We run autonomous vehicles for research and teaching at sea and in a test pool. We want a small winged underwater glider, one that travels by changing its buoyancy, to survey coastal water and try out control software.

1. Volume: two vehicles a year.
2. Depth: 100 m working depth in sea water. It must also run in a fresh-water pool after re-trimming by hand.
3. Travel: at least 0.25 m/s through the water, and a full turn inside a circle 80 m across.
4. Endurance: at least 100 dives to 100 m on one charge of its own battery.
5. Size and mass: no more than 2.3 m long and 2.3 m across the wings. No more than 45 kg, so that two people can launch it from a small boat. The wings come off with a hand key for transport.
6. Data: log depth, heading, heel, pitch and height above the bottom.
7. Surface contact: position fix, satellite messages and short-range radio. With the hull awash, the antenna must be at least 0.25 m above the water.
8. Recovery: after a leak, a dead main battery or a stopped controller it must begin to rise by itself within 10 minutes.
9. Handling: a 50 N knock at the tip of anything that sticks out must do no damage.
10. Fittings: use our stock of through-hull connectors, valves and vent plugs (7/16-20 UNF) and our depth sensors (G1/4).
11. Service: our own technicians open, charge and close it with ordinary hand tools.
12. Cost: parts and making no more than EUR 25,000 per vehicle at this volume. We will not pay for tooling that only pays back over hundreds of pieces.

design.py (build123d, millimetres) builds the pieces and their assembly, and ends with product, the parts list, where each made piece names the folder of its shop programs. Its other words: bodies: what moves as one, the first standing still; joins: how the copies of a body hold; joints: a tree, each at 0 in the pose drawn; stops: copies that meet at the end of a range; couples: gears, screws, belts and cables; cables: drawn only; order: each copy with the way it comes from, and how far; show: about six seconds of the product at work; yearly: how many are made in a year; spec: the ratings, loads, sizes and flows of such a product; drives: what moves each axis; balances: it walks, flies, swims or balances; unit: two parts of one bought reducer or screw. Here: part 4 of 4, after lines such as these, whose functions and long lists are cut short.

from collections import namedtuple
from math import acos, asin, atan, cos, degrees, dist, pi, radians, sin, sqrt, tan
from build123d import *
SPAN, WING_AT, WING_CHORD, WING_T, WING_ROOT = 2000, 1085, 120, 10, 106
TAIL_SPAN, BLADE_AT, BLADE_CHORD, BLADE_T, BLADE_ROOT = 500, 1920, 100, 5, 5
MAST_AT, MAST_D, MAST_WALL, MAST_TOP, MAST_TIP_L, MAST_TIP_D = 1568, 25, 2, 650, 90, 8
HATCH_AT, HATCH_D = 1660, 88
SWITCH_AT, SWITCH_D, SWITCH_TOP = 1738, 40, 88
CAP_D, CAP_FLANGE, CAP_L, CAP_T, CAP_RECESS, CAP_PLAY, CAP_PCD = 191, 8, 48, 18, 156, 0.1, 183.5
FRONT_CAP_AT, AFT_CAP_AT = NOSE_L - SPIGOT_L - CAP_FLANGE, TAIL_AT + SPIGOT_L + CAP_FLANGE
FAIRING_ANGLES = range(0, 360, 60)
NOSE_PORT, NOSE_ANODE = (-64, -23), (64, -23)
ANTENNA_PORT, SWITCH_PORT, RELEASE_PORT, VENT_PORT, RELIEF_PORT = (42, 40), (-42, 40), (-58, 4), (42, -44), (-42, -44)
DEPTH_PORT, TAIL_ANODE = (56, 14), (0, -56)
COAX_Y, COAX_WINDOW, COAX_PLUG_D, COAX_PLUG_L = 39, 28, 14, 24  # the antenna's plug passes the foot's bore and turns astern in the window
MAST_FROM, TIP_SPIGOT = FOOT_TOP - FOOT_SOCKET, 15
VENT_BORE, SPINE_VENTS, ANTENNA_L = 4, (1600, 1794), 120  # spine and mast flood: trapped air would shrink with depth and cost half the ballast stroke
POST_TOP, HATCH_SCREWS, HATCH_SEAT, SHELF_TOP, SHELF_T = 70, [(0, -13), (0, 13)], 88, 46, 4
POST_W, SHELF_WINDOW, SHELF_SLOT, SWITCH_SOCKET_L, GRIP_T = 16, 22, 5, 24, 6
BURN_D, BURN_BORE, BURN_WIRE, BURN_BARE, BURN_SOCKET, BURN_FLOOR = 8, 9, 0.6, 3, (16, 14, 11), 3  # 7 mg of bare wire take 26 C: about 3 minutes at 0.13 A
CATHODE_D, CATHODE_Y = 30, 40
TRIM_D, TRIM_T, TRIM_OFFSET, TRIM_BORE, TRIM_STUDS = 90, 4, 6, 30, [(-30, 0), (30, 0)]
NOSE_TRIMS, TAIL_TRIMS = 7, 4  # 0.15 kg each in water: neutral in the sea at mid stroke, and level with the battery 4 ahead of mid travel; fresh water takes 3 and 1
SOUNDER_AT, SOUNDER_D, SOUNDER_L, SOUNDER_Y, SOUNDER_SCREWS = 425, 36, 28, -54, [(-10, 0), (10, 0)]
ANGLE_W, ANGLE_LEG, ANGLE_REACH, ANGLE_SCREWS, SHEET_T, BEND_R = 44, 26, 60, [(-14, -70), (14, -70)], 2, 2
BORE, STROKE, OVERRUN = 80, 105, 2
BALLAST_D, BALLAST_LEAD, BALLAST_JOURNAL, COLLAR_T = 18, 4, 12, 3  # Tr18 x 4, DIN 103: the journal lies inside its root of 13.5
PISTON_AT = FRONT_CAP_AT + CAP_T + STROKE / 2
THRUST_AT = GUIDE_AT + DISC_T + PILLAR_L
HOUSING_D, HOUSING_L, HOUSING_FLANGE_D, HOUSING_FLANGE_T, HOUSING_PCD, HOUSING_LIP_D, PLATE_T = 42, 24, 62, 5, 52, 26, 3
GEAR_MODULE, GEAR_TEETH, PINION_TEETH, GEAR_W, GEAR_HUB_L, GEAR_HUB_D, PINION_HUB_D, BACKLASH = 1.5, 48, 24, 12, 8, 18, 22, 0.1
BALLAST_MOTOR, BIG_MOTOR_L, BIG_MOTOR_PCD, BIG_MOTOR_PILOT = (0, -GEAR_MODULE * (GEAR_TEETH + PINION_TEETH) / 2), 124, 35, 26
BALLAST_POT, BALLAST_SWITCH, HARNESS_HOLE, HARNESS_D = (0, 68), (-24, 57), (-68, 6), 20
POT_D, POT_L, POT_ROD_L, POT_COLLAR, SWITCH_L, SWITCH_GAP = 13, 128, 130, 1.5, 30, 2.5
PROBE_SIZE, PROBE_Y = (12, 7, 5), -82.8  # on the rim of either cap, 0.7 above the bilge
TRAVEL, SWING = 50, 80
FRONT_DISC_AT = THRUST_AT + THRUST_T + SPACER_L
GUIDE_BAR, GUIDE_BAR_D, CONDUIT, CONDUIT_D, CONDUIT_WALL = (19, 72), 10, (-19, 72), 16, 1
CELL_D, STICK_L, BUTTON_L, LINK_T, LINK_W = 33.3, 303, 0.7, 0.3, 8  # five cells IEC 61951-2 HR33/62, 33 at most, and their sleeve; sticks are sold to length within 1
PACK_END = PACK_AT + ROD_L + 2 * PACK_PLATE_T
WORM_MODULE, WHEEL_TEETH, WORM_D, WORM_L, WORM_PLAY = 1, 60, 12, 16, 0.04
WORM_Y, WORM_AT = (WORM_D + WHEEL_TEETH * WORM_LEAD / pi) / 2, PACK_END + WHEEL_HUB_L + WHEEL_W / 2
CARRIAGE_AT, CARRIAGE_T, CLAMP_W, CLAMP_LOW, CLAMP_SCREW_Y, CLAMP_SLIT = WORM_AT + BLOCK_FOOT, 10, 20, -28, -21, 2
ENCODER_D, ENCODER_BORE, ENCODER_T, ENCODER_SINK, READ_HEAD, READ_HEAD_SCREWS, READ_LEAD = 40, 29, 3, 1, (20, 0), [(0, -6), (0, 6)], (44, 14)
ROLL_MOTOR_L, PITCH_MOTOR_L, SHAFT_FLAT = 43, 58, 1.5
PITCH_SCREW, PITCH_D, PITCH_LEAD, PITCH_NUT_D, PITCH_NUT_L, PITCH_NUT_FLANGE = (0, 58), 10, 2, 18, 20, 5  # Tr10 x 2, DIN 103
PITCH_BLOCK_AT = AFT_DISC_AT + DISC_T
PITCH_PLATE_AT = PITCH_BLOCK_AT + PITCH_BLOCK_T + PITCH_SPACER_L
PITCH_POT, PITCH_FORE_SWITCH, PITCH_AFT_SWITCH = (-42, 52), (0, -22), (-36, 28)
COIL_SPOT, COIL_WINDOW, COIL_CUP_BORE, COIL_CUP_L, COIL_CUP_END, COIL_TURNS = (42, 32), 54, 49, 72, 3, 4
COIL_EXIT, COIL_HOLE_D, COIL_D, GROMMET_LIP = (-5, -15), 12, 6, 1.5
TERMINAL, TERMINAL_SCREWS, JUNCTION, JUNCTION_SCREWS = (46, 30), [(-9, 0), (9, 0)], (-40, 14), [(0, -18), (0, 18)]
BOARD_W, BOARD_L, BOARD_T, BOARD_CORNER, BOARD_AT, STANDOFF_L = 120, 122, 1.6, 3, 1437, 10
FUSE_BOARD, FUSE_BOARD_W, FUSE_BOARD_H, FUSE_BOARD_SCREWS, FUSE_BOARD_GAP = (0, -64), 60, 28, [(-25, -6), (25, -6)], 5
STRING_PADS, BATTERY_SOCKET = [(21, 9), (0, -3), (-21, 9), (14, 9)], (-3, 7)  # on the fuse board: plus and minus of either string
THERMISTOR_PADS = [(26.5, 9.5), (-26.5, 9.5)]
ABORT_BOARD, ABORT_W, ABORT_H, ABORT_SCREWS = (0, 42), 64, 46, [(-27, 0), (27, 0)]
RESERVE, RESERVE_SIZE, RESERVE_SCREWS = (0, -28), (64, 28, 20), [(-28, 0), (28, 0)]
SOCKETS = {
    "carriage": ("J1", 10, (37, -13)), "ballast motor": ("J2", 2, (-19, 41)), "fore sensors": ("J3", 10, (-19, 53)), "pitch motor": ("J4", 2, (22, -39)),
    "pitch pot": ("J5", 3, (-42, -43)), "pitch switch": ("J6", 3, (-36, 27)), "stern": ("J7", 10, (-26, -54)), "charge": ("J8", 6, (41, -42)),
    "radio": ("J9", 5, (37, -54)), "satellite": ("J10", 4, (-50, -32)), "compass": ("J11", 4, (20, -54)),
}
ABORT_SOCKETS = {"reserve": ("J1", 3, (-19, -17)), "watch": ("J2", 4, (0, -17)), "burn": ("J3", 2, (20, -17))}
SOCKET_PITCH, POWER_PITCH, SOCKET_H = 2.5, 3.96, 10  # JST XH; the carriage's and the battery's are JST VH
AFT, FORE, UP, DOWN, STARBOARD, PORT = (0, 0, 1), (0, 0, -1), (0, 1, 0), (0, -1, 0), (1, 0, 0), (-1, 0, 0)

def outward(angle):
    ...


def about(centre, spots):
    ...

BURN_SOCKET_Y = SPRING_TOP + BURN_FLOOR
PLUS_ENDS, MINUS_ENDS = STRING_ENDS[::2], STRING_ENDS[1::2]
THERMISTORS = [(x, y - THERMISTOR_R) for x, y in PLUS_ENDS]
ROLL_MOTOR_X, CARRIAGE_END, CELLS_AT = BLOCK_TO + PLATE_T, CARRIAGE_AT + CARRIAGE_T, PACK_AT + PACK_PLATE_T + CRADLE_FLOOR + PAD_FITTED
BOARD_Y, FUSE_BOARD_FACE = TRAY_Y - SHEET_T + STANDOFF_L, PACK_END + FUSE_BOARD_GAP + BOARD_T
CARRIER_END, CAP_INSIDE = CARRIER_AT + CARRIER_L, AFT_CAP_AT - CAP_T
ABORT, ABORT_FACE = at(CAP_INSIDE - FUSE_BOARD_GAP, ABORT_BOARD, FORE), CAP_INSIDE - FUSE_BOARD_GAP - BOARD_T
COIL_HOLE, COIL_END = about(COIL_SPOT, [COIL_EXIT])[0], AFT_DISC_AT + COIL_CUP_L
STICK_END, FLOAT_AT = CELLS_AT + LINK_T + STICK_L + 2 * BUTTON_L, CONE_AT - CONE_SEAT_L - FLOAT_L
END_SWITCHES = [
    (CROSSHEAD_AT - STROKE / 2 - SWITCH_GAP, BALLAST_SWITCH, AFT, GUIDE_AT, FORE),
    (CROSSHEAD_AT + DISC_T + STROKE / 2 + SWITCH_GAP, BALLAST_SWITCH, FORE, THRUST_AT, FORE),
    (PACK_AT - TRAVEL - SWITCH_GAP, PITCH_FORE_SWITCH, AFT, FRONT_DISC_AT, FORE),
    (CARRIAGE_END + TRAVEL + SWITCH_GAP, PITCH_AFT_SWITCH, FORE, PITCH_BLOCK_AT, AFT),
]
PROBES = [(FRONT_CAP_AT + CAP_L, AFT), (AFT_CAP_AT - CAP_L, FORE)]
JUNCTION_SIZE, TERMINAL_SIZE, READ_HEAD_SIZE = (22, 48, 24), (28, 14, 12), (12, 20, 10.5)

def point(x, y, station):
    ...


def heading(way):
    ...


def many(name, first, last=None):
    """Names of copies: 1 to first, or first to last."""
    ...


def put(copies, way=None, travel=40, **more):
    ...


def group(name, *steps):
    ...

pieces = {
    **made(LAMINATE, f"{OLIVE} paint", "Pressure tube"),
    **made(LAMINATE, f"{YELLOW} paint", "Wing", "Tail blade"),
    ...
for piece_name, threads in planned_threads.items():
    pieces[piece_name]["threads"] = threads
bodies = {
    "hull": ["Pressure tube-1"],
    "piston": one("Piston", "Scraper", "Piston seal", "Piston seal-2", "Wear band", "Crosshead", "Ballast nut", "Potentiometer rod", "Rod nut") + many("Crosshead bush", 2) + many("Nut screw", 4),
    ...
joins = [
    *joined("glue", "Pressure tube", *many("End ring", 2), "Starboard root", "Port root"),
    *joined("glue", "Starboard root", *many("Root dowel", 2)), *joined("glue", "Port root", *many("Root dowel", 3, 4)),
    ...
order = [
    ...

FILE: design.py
    group("chassis", put("Front cap"), put(many("Hull O-ring", 2), in_place="opened"), put(["Bulkhead connector", "Strainer"], FORE), put("Leak probe", AFT), put("Cylinder O-ring", AFT), put("Cylinder", AFT),
          put(many("Cylinder screw", 6), AFT), put("@piston", AFT, 100), put(many("Tie bar", 4), AFT), put("@guide", AFT, 150), put(many("Guide rod", 4), AFT),
          put("@crosshead", AFT, 100), put("Rod nut", AFT), put("Ballast nut", AFT), put(many("Nut screw", 4), AFT), put("@thrust", AFT, 170), put(many("Frame spacer", 4), AFT),
          put("@frame", AFT), put(many("Frame screw", 4), AFT), put("@moving mass", AFT, 490), put("@pitch drive", AFT, 170), put("Rod nut-2", FORE, 15), put("Guide bar screw-2", AFT),
          put("Steady pin", AFT), put("@electronics", AFT, 200), put(many("Tray screw", 2), AFT)),
    group("aft cap", put("Aft cap"), put(many("Hull O-ring", 3, 4), in_place="opened"), put("Depth sensor", FORE), put(many("Bulkhead connector", 2, 3) + ["Coax connector", "Vent plug", "Relief valve"], AFT),
          put("Leak probe-2", FORE), put(many("Board spacer", 3, 4), FORE), put("@abort", FORE), put(many("Abort board screw", 2), FORE), put("Reserve battery", FORE), put(many("Reserve screw", 2), FORE)),
    *[group(f"ring {k}", put(f"End ring-{k}"), put(f"Dowel-{2 * k - 1}", out, 10), put(f"Dowel-{2 * k}", inward, 40)) for k, out, inward in ((1, FORE, AFT), (2, AFT, FORE))],
    group("carrier", put("Tail carrier"), put(many("Insert M4", 2), UP), put("Insert M4-3", PORT), put(many("Insert M5", 2), AFT), put("Socket nut", PORT), put("Switch socket", UP),
          put("Burn socket", PORT), put("Cathode", PORT), put("Cathode screw", PORT)),
    group("tail", put("Tail cone"), *[put(f"Tail blade-{k + 1}", outward(90 * k), 50) for k in range(4)]),
    group("mast", put("Mast"), put("Antenna", UP, 150), put("Mast tip", UP), put("Mast foot", DOWN)),
    group("starboard root", put("Starboard root"), put(many("Root dowel", 2), PORT, 10)), group("port root", put("Port root"), put(many("Root dowel", 3, 4), STARBOARD, 10)),
    group("nose", put("Nose fairing"), put("Vent grommet", UP, 15)),
    put("Pressure tube"), put("@ring 1", FORE), put("@ring 2", AFT), put("@starboard root", STARBOARD), put("@port root", PORT),
    put("@chassis", FORE, 1100), put(many("Cap screw", 8), FORE), put("@aft cap", AFT, 70), put(many("Cap screw", 9, 16), AFT),
    put("Anode", FORE), put("Anode screw", FORE), put("Altimeter bracket", FORE), put(many("Altimeter screw", 2), FORE), put("Altimeter", DOWN), put(many("Altimeter screw", 3, 4), UP),
    put("Wet plug", FORE), put(many("Nose stud", 2), FORE), *[put(f"Trim weight-{k}", FORE, 80) for k in range(1, NOSE_TRIMS + 1)], put(many("Trim nut", 2), FORE),
    put("@nose", FORE, 130), *[put(f"Fairing screw-{k}", outward(a), 15) for k, a in enumerate(FAIRING_ANGLES, 1)],
    put("Anode-2", AFT), put("Anode screw-2", AFT), put("Stern bracket", AFT), put(many("Bracket screw", 4), AFT, 50), put("Spine", AFT), put("Bracket screw-5", STARBOARD, 50),
    put("@mast", UP), put("Foot screw", STARBOARD), put(many("Wet plug", 2, 3) + ["Coax plug"], AFT), put("@carrier", AFT, 300), put(many("Carrier screw", 2), STARBOARD), put(many("Tail stud", 2), AFT),
    *[put(f"Trim weight-{NOSE_TRIMS + k}", AFT, 150) for k in range(1, TAIL_TRIMS + 1)], put(many("Trim nut", 3, 4), AFT), put("Float", AFT, 120),
    put("Tail fairing", AFT, 400), *[put(f"Fairing screw-{k}", outward(a), 15) for k, a in enumerate(FAIRING_ANGLES, 7)],
    put("@tail", AFT, 50), put("Cone screw", DOWN, 50), put("Hatch", UP), put(many("Hatch screw", 2), UP), put("Switch plug", UP),
    put("Release spring", DOWN, 80), put("Drop weight", DOWN, 70), put("Burn bolt", DOWN, 80),
    put("Wing", STARBOARD, 70), put("Wing-2", PORT, 70), put(many("Wing screw", 4), DOWN, 50),
]
order[:0] = [
    group("pitch motor", put(["Pitch motor", "Pitch motor shaft"]), put("Pitch motor plate", FORE), put(many("Motor screw", 2), FORE)),
    group("roll motor", put(["Roll motor", "Roll motor shaft"]), put("Roll motor plate", PORT), put(many("Motor screw", 3, 4), PORT)),
]


def cable(d, colour, *route):
    """A cable along corners (x, y, station), bent at 3.2 diameters. A name says on which body the following corners lie."""
    body, corners = "hull", []
    for item in route:
        if isinstance(item, str):
            body = item
        else:
            corners.append((body, Vector(item)))
    runs = [(b - a).normalized() for (_, a), (_, b) in zip(corners, corners[1:])]
    through = [(*corners[0], runs[0])]
    for (body, corner), before, after in zip(corners[1:], runs, runs[1:]):
        back = 3.2 * d * tan(radians(before.get_angle(after)) / 2)
        through += [(body, corner - before * back, before), (body, corner + after * back, after)]
    through.append((*corners[-1], runs[-1]))
    return {"d": d, "finish": f"{colour} rubber", "through": [[body, point(*p), heading(way)] for body, p, way in through]}


def down_to(socket, height):
    """The last two corners of a lead that comes down onto a socket of the main board."""
    x, y = SOCKETS[socket][2]
    return (x, height, BOARD_AT - y), (x, BOARD_Y + BOARD_T + SOCKET_H, BOARD_AT - y)


def to_junction(x, y, start, end):
    """The run aft through both harness holes to the side of the junction box."""
    return (x, y, start), (x, y, end), (JUNCTION[0] - JUNCTION_SIZE[0] / 2, y, end)


def coiled_lead():
    """A retractile coil from the carriage's terminal block to the end of the cup: 73 long with the carriage aft, 173 with it forward; closed, it is 63."""
    r, quarters, start = 3.2 * COIL_D, 4 * COIL_TURNS, CARRIAGE_END + TERMINAL_SIZE[2]
    first, last = start + r, COIL_END - COIL_CUP_END - r
    rise = Vector(0, 0, (last - first) / quarters / (pi / 2 * r))
    coil = [["carriage" if k <= quarters / 2 else "hull", point(*(Vector(*COIL_SPOT, first + (last - first) * k / quarters) + Vector(outward(90 * k + 180)) * r)), heading(Vector(outward(90 * k + 270)) + rise)]
            for k in range(quarters + 1)]
    rest = cable(COIL_D, "black", (*COIL_HOLE, COIL_END - COIL_CUP_END), *down_to("carriage", COIL_HOLE[1]))
    return {**rest, "through": [["carriage", point(TERMINAL[0], TERMINAL[1] + 4, start), heading(AFT)], *coil, *rest["through"]]}


def to_abort(socket, station):
    """The last two corners of a lead that comes aft onto a socket of the abort board."""
    x, y = ABORT_SOCKETS[socket][2]
    return (-x, ABORT_BOARD[1] + y, station), (-x, ABORT_BOARD[1] + y, ABORT_FACE - SOCKET_H)


def to_stern(shift, height):
    """One branch of the aft cap's loom, which has a single plug on the main board."""
    return [(x + shift, y, station) for x, y, station in down_to("stern", height)]


def string_lead(d, colour, start, pad, turn_at):
    """From the battery's aft end to a pad of the fuse board: out of its hole in the plate as far as the station turn_at, and from there across."""
    if dist(start[:2], pad) < 1:
        return cable(d, colour, "battery", start, (*pad, PACK_END + FUSE_BOARD_GAP))
    return cable(d, colour, "battery", start, (*start[:2], turn_at), (*pad, LEADS_AT + 3 * (turn_at < LEADS_AT)), (*pad, FUSE_BOARD_FACE))


PLUG_AT, PORT_INSIDE, LOW_LANE, HIGH_LANE = AFT_CAP_AT + 52, CAP_INSIDE - 6, (CONDUIT[0], CONDUIT[1] - 3), (CONDUIT[0], CONDUIT[1] + 3.5)
TERMINAL_AT, BATTERY_PLUG = CARRIAGE_END + TERMINAL_SIZE[2] / 2, about(FUSE_BOARD, [BATTERY_SOCKET])[0]
LEAD_PADS, LEADS_AT = about(FUSE_BOARD, STRING_PADS), FUSE_BOARD_FACE + 6.5

# Rails
#   24 V, 5 A fuse: two NiMH strings, 18 Ah, each through its own fuse and diode on the fuse board; battery lead, terminal block and coiled lead to J1.
#   24 V switched: relay K1, whose coil is fed through a 0.1 A fuse and a sealed reed in the tail socket. Taking out the plug with its magnet cuts every drive;
#     no supply reaches a wet contact, and the two data contacts have resistors and clamps. The data lead's plug has a magnet too.
#   12 V, 1 A: U2.   5 V, 1 A: U3, for controller U1. It switches both rails to the sensors only to measure or move, and to the modems only at the surface: gliding takes 0.3 W.
#   9 V, 0.13 A: the reserve battery, for the abort board alone. The burn current runs from its J3 through burn socket, bare wire, sea and cathode.
#     It fires on U1's command (leak, depth, low voltage, stalled piston) or 60 s after U1's last heartbeat; the socket's second reed closes, and holds the timer, only with the plug out.
#   Charging: only with the aft cap off, at J8; no charge line leaves the hull. Either string has its own line, 0.9 A, and its own thermistor, by which the charger stops (1 K a minute, 45 C).
#     The catalyst turns what hydrogen the cells give off afterwards back into water.
# Drivers and inputs
#   ballast motor, 2.7 A peak: bridge U4, J2, through the conduit.   pitch motor, 0.85 A: U5, J4.   roll motor, 0.4 A: U6, J1, coiled lead.
#   ballast potentiometer, three end switches, fore leak probe, altimeter: junction box, multicore through the conduit, J3.   roll encoder: terminal block, coiled lead, J1.
#   pitch potentiometer J5, aft end switch J6.   tail socket, depth sensor, aft leak probe, abort board: the aft cap's loom, J7.   radio J9, satellite and GPS J10, compass J11.
#   Both modems reach the antenna through the diplexer and one 50 Ohm line.
# The aft cap parts from the chassis at two plugs on the tray's aft edge, J7 and the diplexer's. Both leads are retractile, with 150 mm to spare, and the battery lead hangs in a loop; all are drawn taut
cables = [
    *[string_lead(2, "red", (*end, STICK_END), pad, PACK_END - 5) for end, pad in zip(PLUS_ENDS, LEAD_PADS[::2])],
    *[string_lead(2, "black", (*end, STICK_END), pad, LEADS_AT) for end, pad in zip(MINUS_ENDS, LEAD_PADS[1::2])],
    *[string_lead(1.5, "white", (*spot, STICK_END - BUTTON_L + 4), pad, PACK_END + 1) for spot, pad in zip(THERMISTORS, about(FUSE_BOARD, THERMISTOR_PADS))],
    cable(4, "red", "battery", (*BATTERY_PLUG, FUSE_BOARD_FACE + SOCKET_H), (*BATTERY_PLUG, CARRIAGE_AT - 6), (-50, -54, CARRIAGE_AT - 6), "carriage", (-58, -44, TERMINAL_AT + 4),
          (TERMINAL[0] + 6, -46, TERMINAL_AT), (TERMINAL[0] + 6, TERMINAL[1] - TERMINAL_SIZE[1] / 2, TERMINAL_AT)),
    cable(3, "black", "carriage", (69, WORM_Y, WORM_AT + 12), (69, WORM_Y, TERMINAL_AT), (TERMINAL[0] + TERMINAL_SIZE[0] / 2, TERMINAL[1], TERMINAL_AT)),
    cable(2, "grey", "carriage", (READ_HEAD[0] + 6, 6, CARRIAGE_AT - 8), (*READ_LEAD, CARRIAGE_AT - 8), (*READ_LEAD, TERMINAL_AT), (READ_LEAD[0], TERMINAL[1] - TERMINAL_SIZE[1] / 2, TERMINAL_AT)),
    coiled_lead(),
    cable(4.5, "black", (-14, -43.5, 665), (-68, 11, 665), (-68, 11, 803), (-56, 59, 803), (*HIGH_LANE, 803), *down_to("ballast motor", HIGH_LANE[1])),
    cable(6, "grey", (-34, JUNCTION[1] + JUNCTION_SIZE[1] / 2, 823), (*LOW_LANE, 823), *down_to("fore sensors", LOW_LANE[1])),
    cable(2.5, "grey", (-POT_D / 2, BALLAST_POT[1], 615), (-44, 68, 615), (-68, 42, 615), *to_junction(-73.5, 7, 615, 837)),
    cable(2.5, "grey", (*BALLAST_SWITCH, END_SWITCHES[0][0] - SWITCH_L), (*BALLAST_SWITCH, 597), (-40, 38, 597), *to_junction(-62.5, 7, 597, 824)),
    cable(2.5, "grey", (*BALLAST_SWITCH, END_SWITCHES[1][0] + SWITCH_L), (*BALLAST_SWITCH, 808), (-42, 22, 808), (-42, 22, FRONT_DISC_AT - JUNCTION_SIZE[2])),
    cable(2.5, "grey", (*PITCH_FORE_SWITCH, END_SWITCHES[2][0] - SWITCH_L), (*PITCH_FORE_SWITCH, 818), (-40, -26, 820), (-40, JUNCTION[1] - JUNCTION_SIZE[1] / 2, 824)),
    cable(2, "grey", (0, PROBE_Y, PROBES[0][0] + PROBE_SIZE[2]), (0, PROBE_Y + 4, 540), (-60, -54, 560), *to_junction(-64.5, 1.5, 590, 828)),
    cable(3, "grey", (*NOSE_PORT, FRONT_CAP_AT + CAP_T + 6), (*NOSE_PORT, 540), *to_junction(-70, 1, 590, 834)),
    cable(4, "black", (*NOSE_PORT, FRONT_CAP_AT - 52), (*NOSE_PORT, 390), (0, -68, 390), (0, -68, SOUNDER_AT - SOUNDER_D / 2)),
    cable(3, "black", (*PITCH_SCREW, PITCH_PLATE_AT + PLATE_T + PITCH_MOTOR_L), (*PITCH_SCREW, 1478), *down_to("pitch motor", 24)),
    cable(2.5, "grey", *down_to("pitch pot", PITCH_POT[1] - POT_D / 2)),
    cable(2.5, "grey", (*PITCH_AFT_SWITCH, END_SWITCHES[3][0] + SWITCH_L), *down_to("pitch switch", PITCH_AFT_SWITCH[1])),
    cable(2, "grey", (PROBE_SIZE[0] / -2, PROBE_Y, PROBES[1][0] - 3), (-56, -57, PROBES[1][0] - 3), (-72, -10, 1512), (-60, 8, 1500), *to_stern(-9, 8)),
    cable(2.5, "grey", (*DEPTH_PORT, CAP_INSIDE - 32), (*DEPTH_PORT, 1493), *to_stern(9, DEPTH_PORT[1])),
    cable(3, "grey", (*SWITCH_PORT, PORT_INSIDE), (*SWITCH_PORT, 1512), *to_stern(-3, 22)),
    cable(2.5, "grey", *to_abort("watch", 1500)[::-1], *to_stern(3, ABORT_BOARD[1] + ABORT_SOCKETS["watch"][2][1])),
    cable(2.5, "grey", (*RELEASE_PORT, PORT_INSIDE), (*RELEASE_PORT, 1509), *to_abort("burn", 1509)),
    *[cable(1.5, colour, *[(x + shift, y, station) for x, y, station in ((19, -20, CAP_INSIDE - RESERVE_SIZE[2]), (19, -20, 1504), *to_abort("reserve", 1504))])
      for colour, shift in (("red", SOCKET_PITCH), ("black", -SOCKET_PITCH))],
    cable(2.5, "grey", (19, -45, 1452), (19, -45, 1509), (36, -4, 1509), *down_to("radio", -4)),
    cable(2.5, "grey", (-50, -42, 1446.5), (-50, -42, 1509), (-50, -4, 1509), *down_to("satellite", -4)),
    cable(2.5, "grey", (8, -41, 1495), (8, -41, 1509), (14, -4, 1509), *down_to("compass", -4)),
    cable(2.5, "brown", (46, -41, 1452), (46, -41, 1467)),
    cable(2.5, "brown", (-24, -40, 1446.5), (-24, -40, 1458), (30, -40, 1458), (30, -40, 1467)),
    cable(2.5, "brown", (38, -41, 1499), (38, -41, 1516), (*ANTENNA_PORT, 1516), (*ANTENNA_PORT, PORT_INSIDE)),
    cable(4, "black", (0, MAST_TOP - MAST_TIP_L - TIP_SPIGOT - ANTENNA_L, MAST_AT), (0, COAX_Y, MAST_AT), (0, COAX_Y, 1615), (*ANTENNA_PORT, 1615), (*ANTENNA_PORT, AFT_CAP_AT + 36)),
    cable(3, "black", (*SWITCH_PORT, PLUG_AT), (-40, 24, SWITCH_AT), (0, 24, SWITCH_AT), (0, SHELF_TOP - 12, SWITCH_AT)),
    cable(2.5, "red", (RELEASE_PORT[0], RELEASE_PORT[1] - 1.5, PLUG_AT), (-50, BURN_SOCKET_Y + 5, HATCH_AT), (-BURN_SOCKET[0] / 2, BURN_SOCKET_Y + 5, HATCH_AT)),
    cable(2.5, "black", (RELEASE_PORT[0], RELEASE_PORT[1] + 1.5, PLUG_AT), (-50, 12, HATCH_AT), (-28, CATHODE_Y - 6, HATCH_AT), (-POST_W / 2 - SHEET_T, CATHODE_Y - 6, HATCH_AT)),
]

product = {
    "name": "Buoyancy-driven underwater glider, 2 m",
    "yearly": 2,
    "pieces": pieces,
    "bodies": bodies,
    "joins": joins,
    "joints": [
        {"name": "ballast", "type": "slide", "on": "hull", "moves": "piston", "at": point(0, 0, PISTON_AT), "axis": heading(AFT), "range": [-STROKE / 2, STROKE / 2]},
        {"name": "pitch", "type": "slide", "on": "hull", "moves": "carriage", "at": point(0, 0, CARRIAGE_AT), "axis": heading(AFT), "range": [-TRAVEL, TRAVEL]},
        {"name": "roll", "type": "hinge", "on": "carriage", "moves": "battery", "at": point(0, 0, PACK_END), "axis": heading(AFT), "range": [-SWING, SWING]},
        {"name": "ballast screw", "type": "hinge", "on": "hull", "moves": "ballast screw", "at": point(0, 0, THRUST_AT), "axis": heading(AFT)},
        {"name": "ballast pinion", "type": "hinge", "on": "hull", "moves": "ballast pinion", "at": point(*BALLAST_MOTOR, THRUST_AT), "axis": heading(AFT)},
        {"name": "pitch screw", "type": "hinge", "on": "hull", "moves": "pitch screw", "at": point(*PITCH_SCREW, PITCH_BLOCK_AT), "axis": heading(AFT)},
        {"name": "worm", "type": "hinge", "on": "carriage", "moves": "worm", "at": point(0, WORM_Y, WORM_AT), "axis": heading(STARBOARD)},
    ],
    # Ballast and roll end short of their hard stops: cap and guide plate 2 mm further on, the pins 2 degrees.
    "stops": [{"joint": "pitch", "at": -TRAVEL, "between": ["Sleeve-1", "Buffer-1"]}, {"joint": "pitch", "at": TRAVEL, "between": ["Sleeve-1", "Buffer-2"]}],
    "couples": [
        {"follows": "ballast screw", "drive": "ballast", "ratio": -360 / BALLAST_LEAD, "between": ["Ballast screw-1", "Ballast nut-1"], "unit": True},
        {"follows": "ballast pinion", "drive": "ballast screw", "ratio": -GEAR_TEETH / PINION_TEETH, "between": ["Pinion-1", "Gear-1"]},
        {"follows": "pitch screw", "drive": "pitch", "ratio": -360 / PITCH_LEAD, "between": ["Pitch screw-1", "Pitch nut-1"], "unit": True},
        {"follows": "worm", "drive": "roll", "ratio": WHEEL_TEETH, "between": ["Worm-1", "Worm wheel-1"]},
    ],
    # None has a brake: lead angles of 4.5, 4.0 and 4.8 degrees lock themselves, behind a gearhead whose motor the bridge shorts.
    "drives": [
        {"joint": "ballast", "by": ["Ballast motor-1", "Ballast motor shaft-1"], "rated": 7000, "peak": 8500, "speed": 1.5},
        {"joint": "pitch", "by": ["Pitch motor-1", "Pitch motor shaft-1"], "rated": 250, "peak": 500, "speed": 5},
        {"joint": "roll", "by": ["Roll motor-1", "Roll motor shaft-1"], "rated": 6, "peak": 10, "speed": 8},
    ],
    "balances": True,  # it swims; ashore it lies in a cradle, and it is lifted by slings round the tube
    "cables": cables,
    "order": order,
    "show": [
        {"move": {"ballast": STROKE / 2, "pitch": -TRAVEL}, "seconds": 1.5},
        {"move": {"roll": SWING}, "seconds": 1},
        {"move": {"ballast": -STROKE / 2, "pitch": TRAVEL, "roll": 0}, "seconds": 2},
        {"move": {"roll": -SWING}, "seconds": 1},
        {"move": {"ballast": 0, "pitch": 0, "roll": 0}, "seconds": 1},
    ],
    "spec": {
        "grams": 40000,  # an estimate: with flooded fairings it displaces 40 L of water
        "size": [SPAN, BLADE_AT + BLADE_CHORD, TAIL_SPAN / 2 + MAST_TOP],
        "volts": 24,
        # The sea on the piston at 100 m, the battery on end, and the battery swung out level.
        "loads": [{"joint": "ballast", "newtons": 5000}, {"joint": "pitch", "newtons": 90}, {"joint": "roll", "newton_metres": 3}],
        "flows": [{"of": "water", "bar": 10, "in": point(0, 0, FRONT_CAP_AT - NOSE_TRIMS * TRIM_T + 1), "out": point(0, 0, PISTON_AT - 5), "bore": 20}],
    },
}
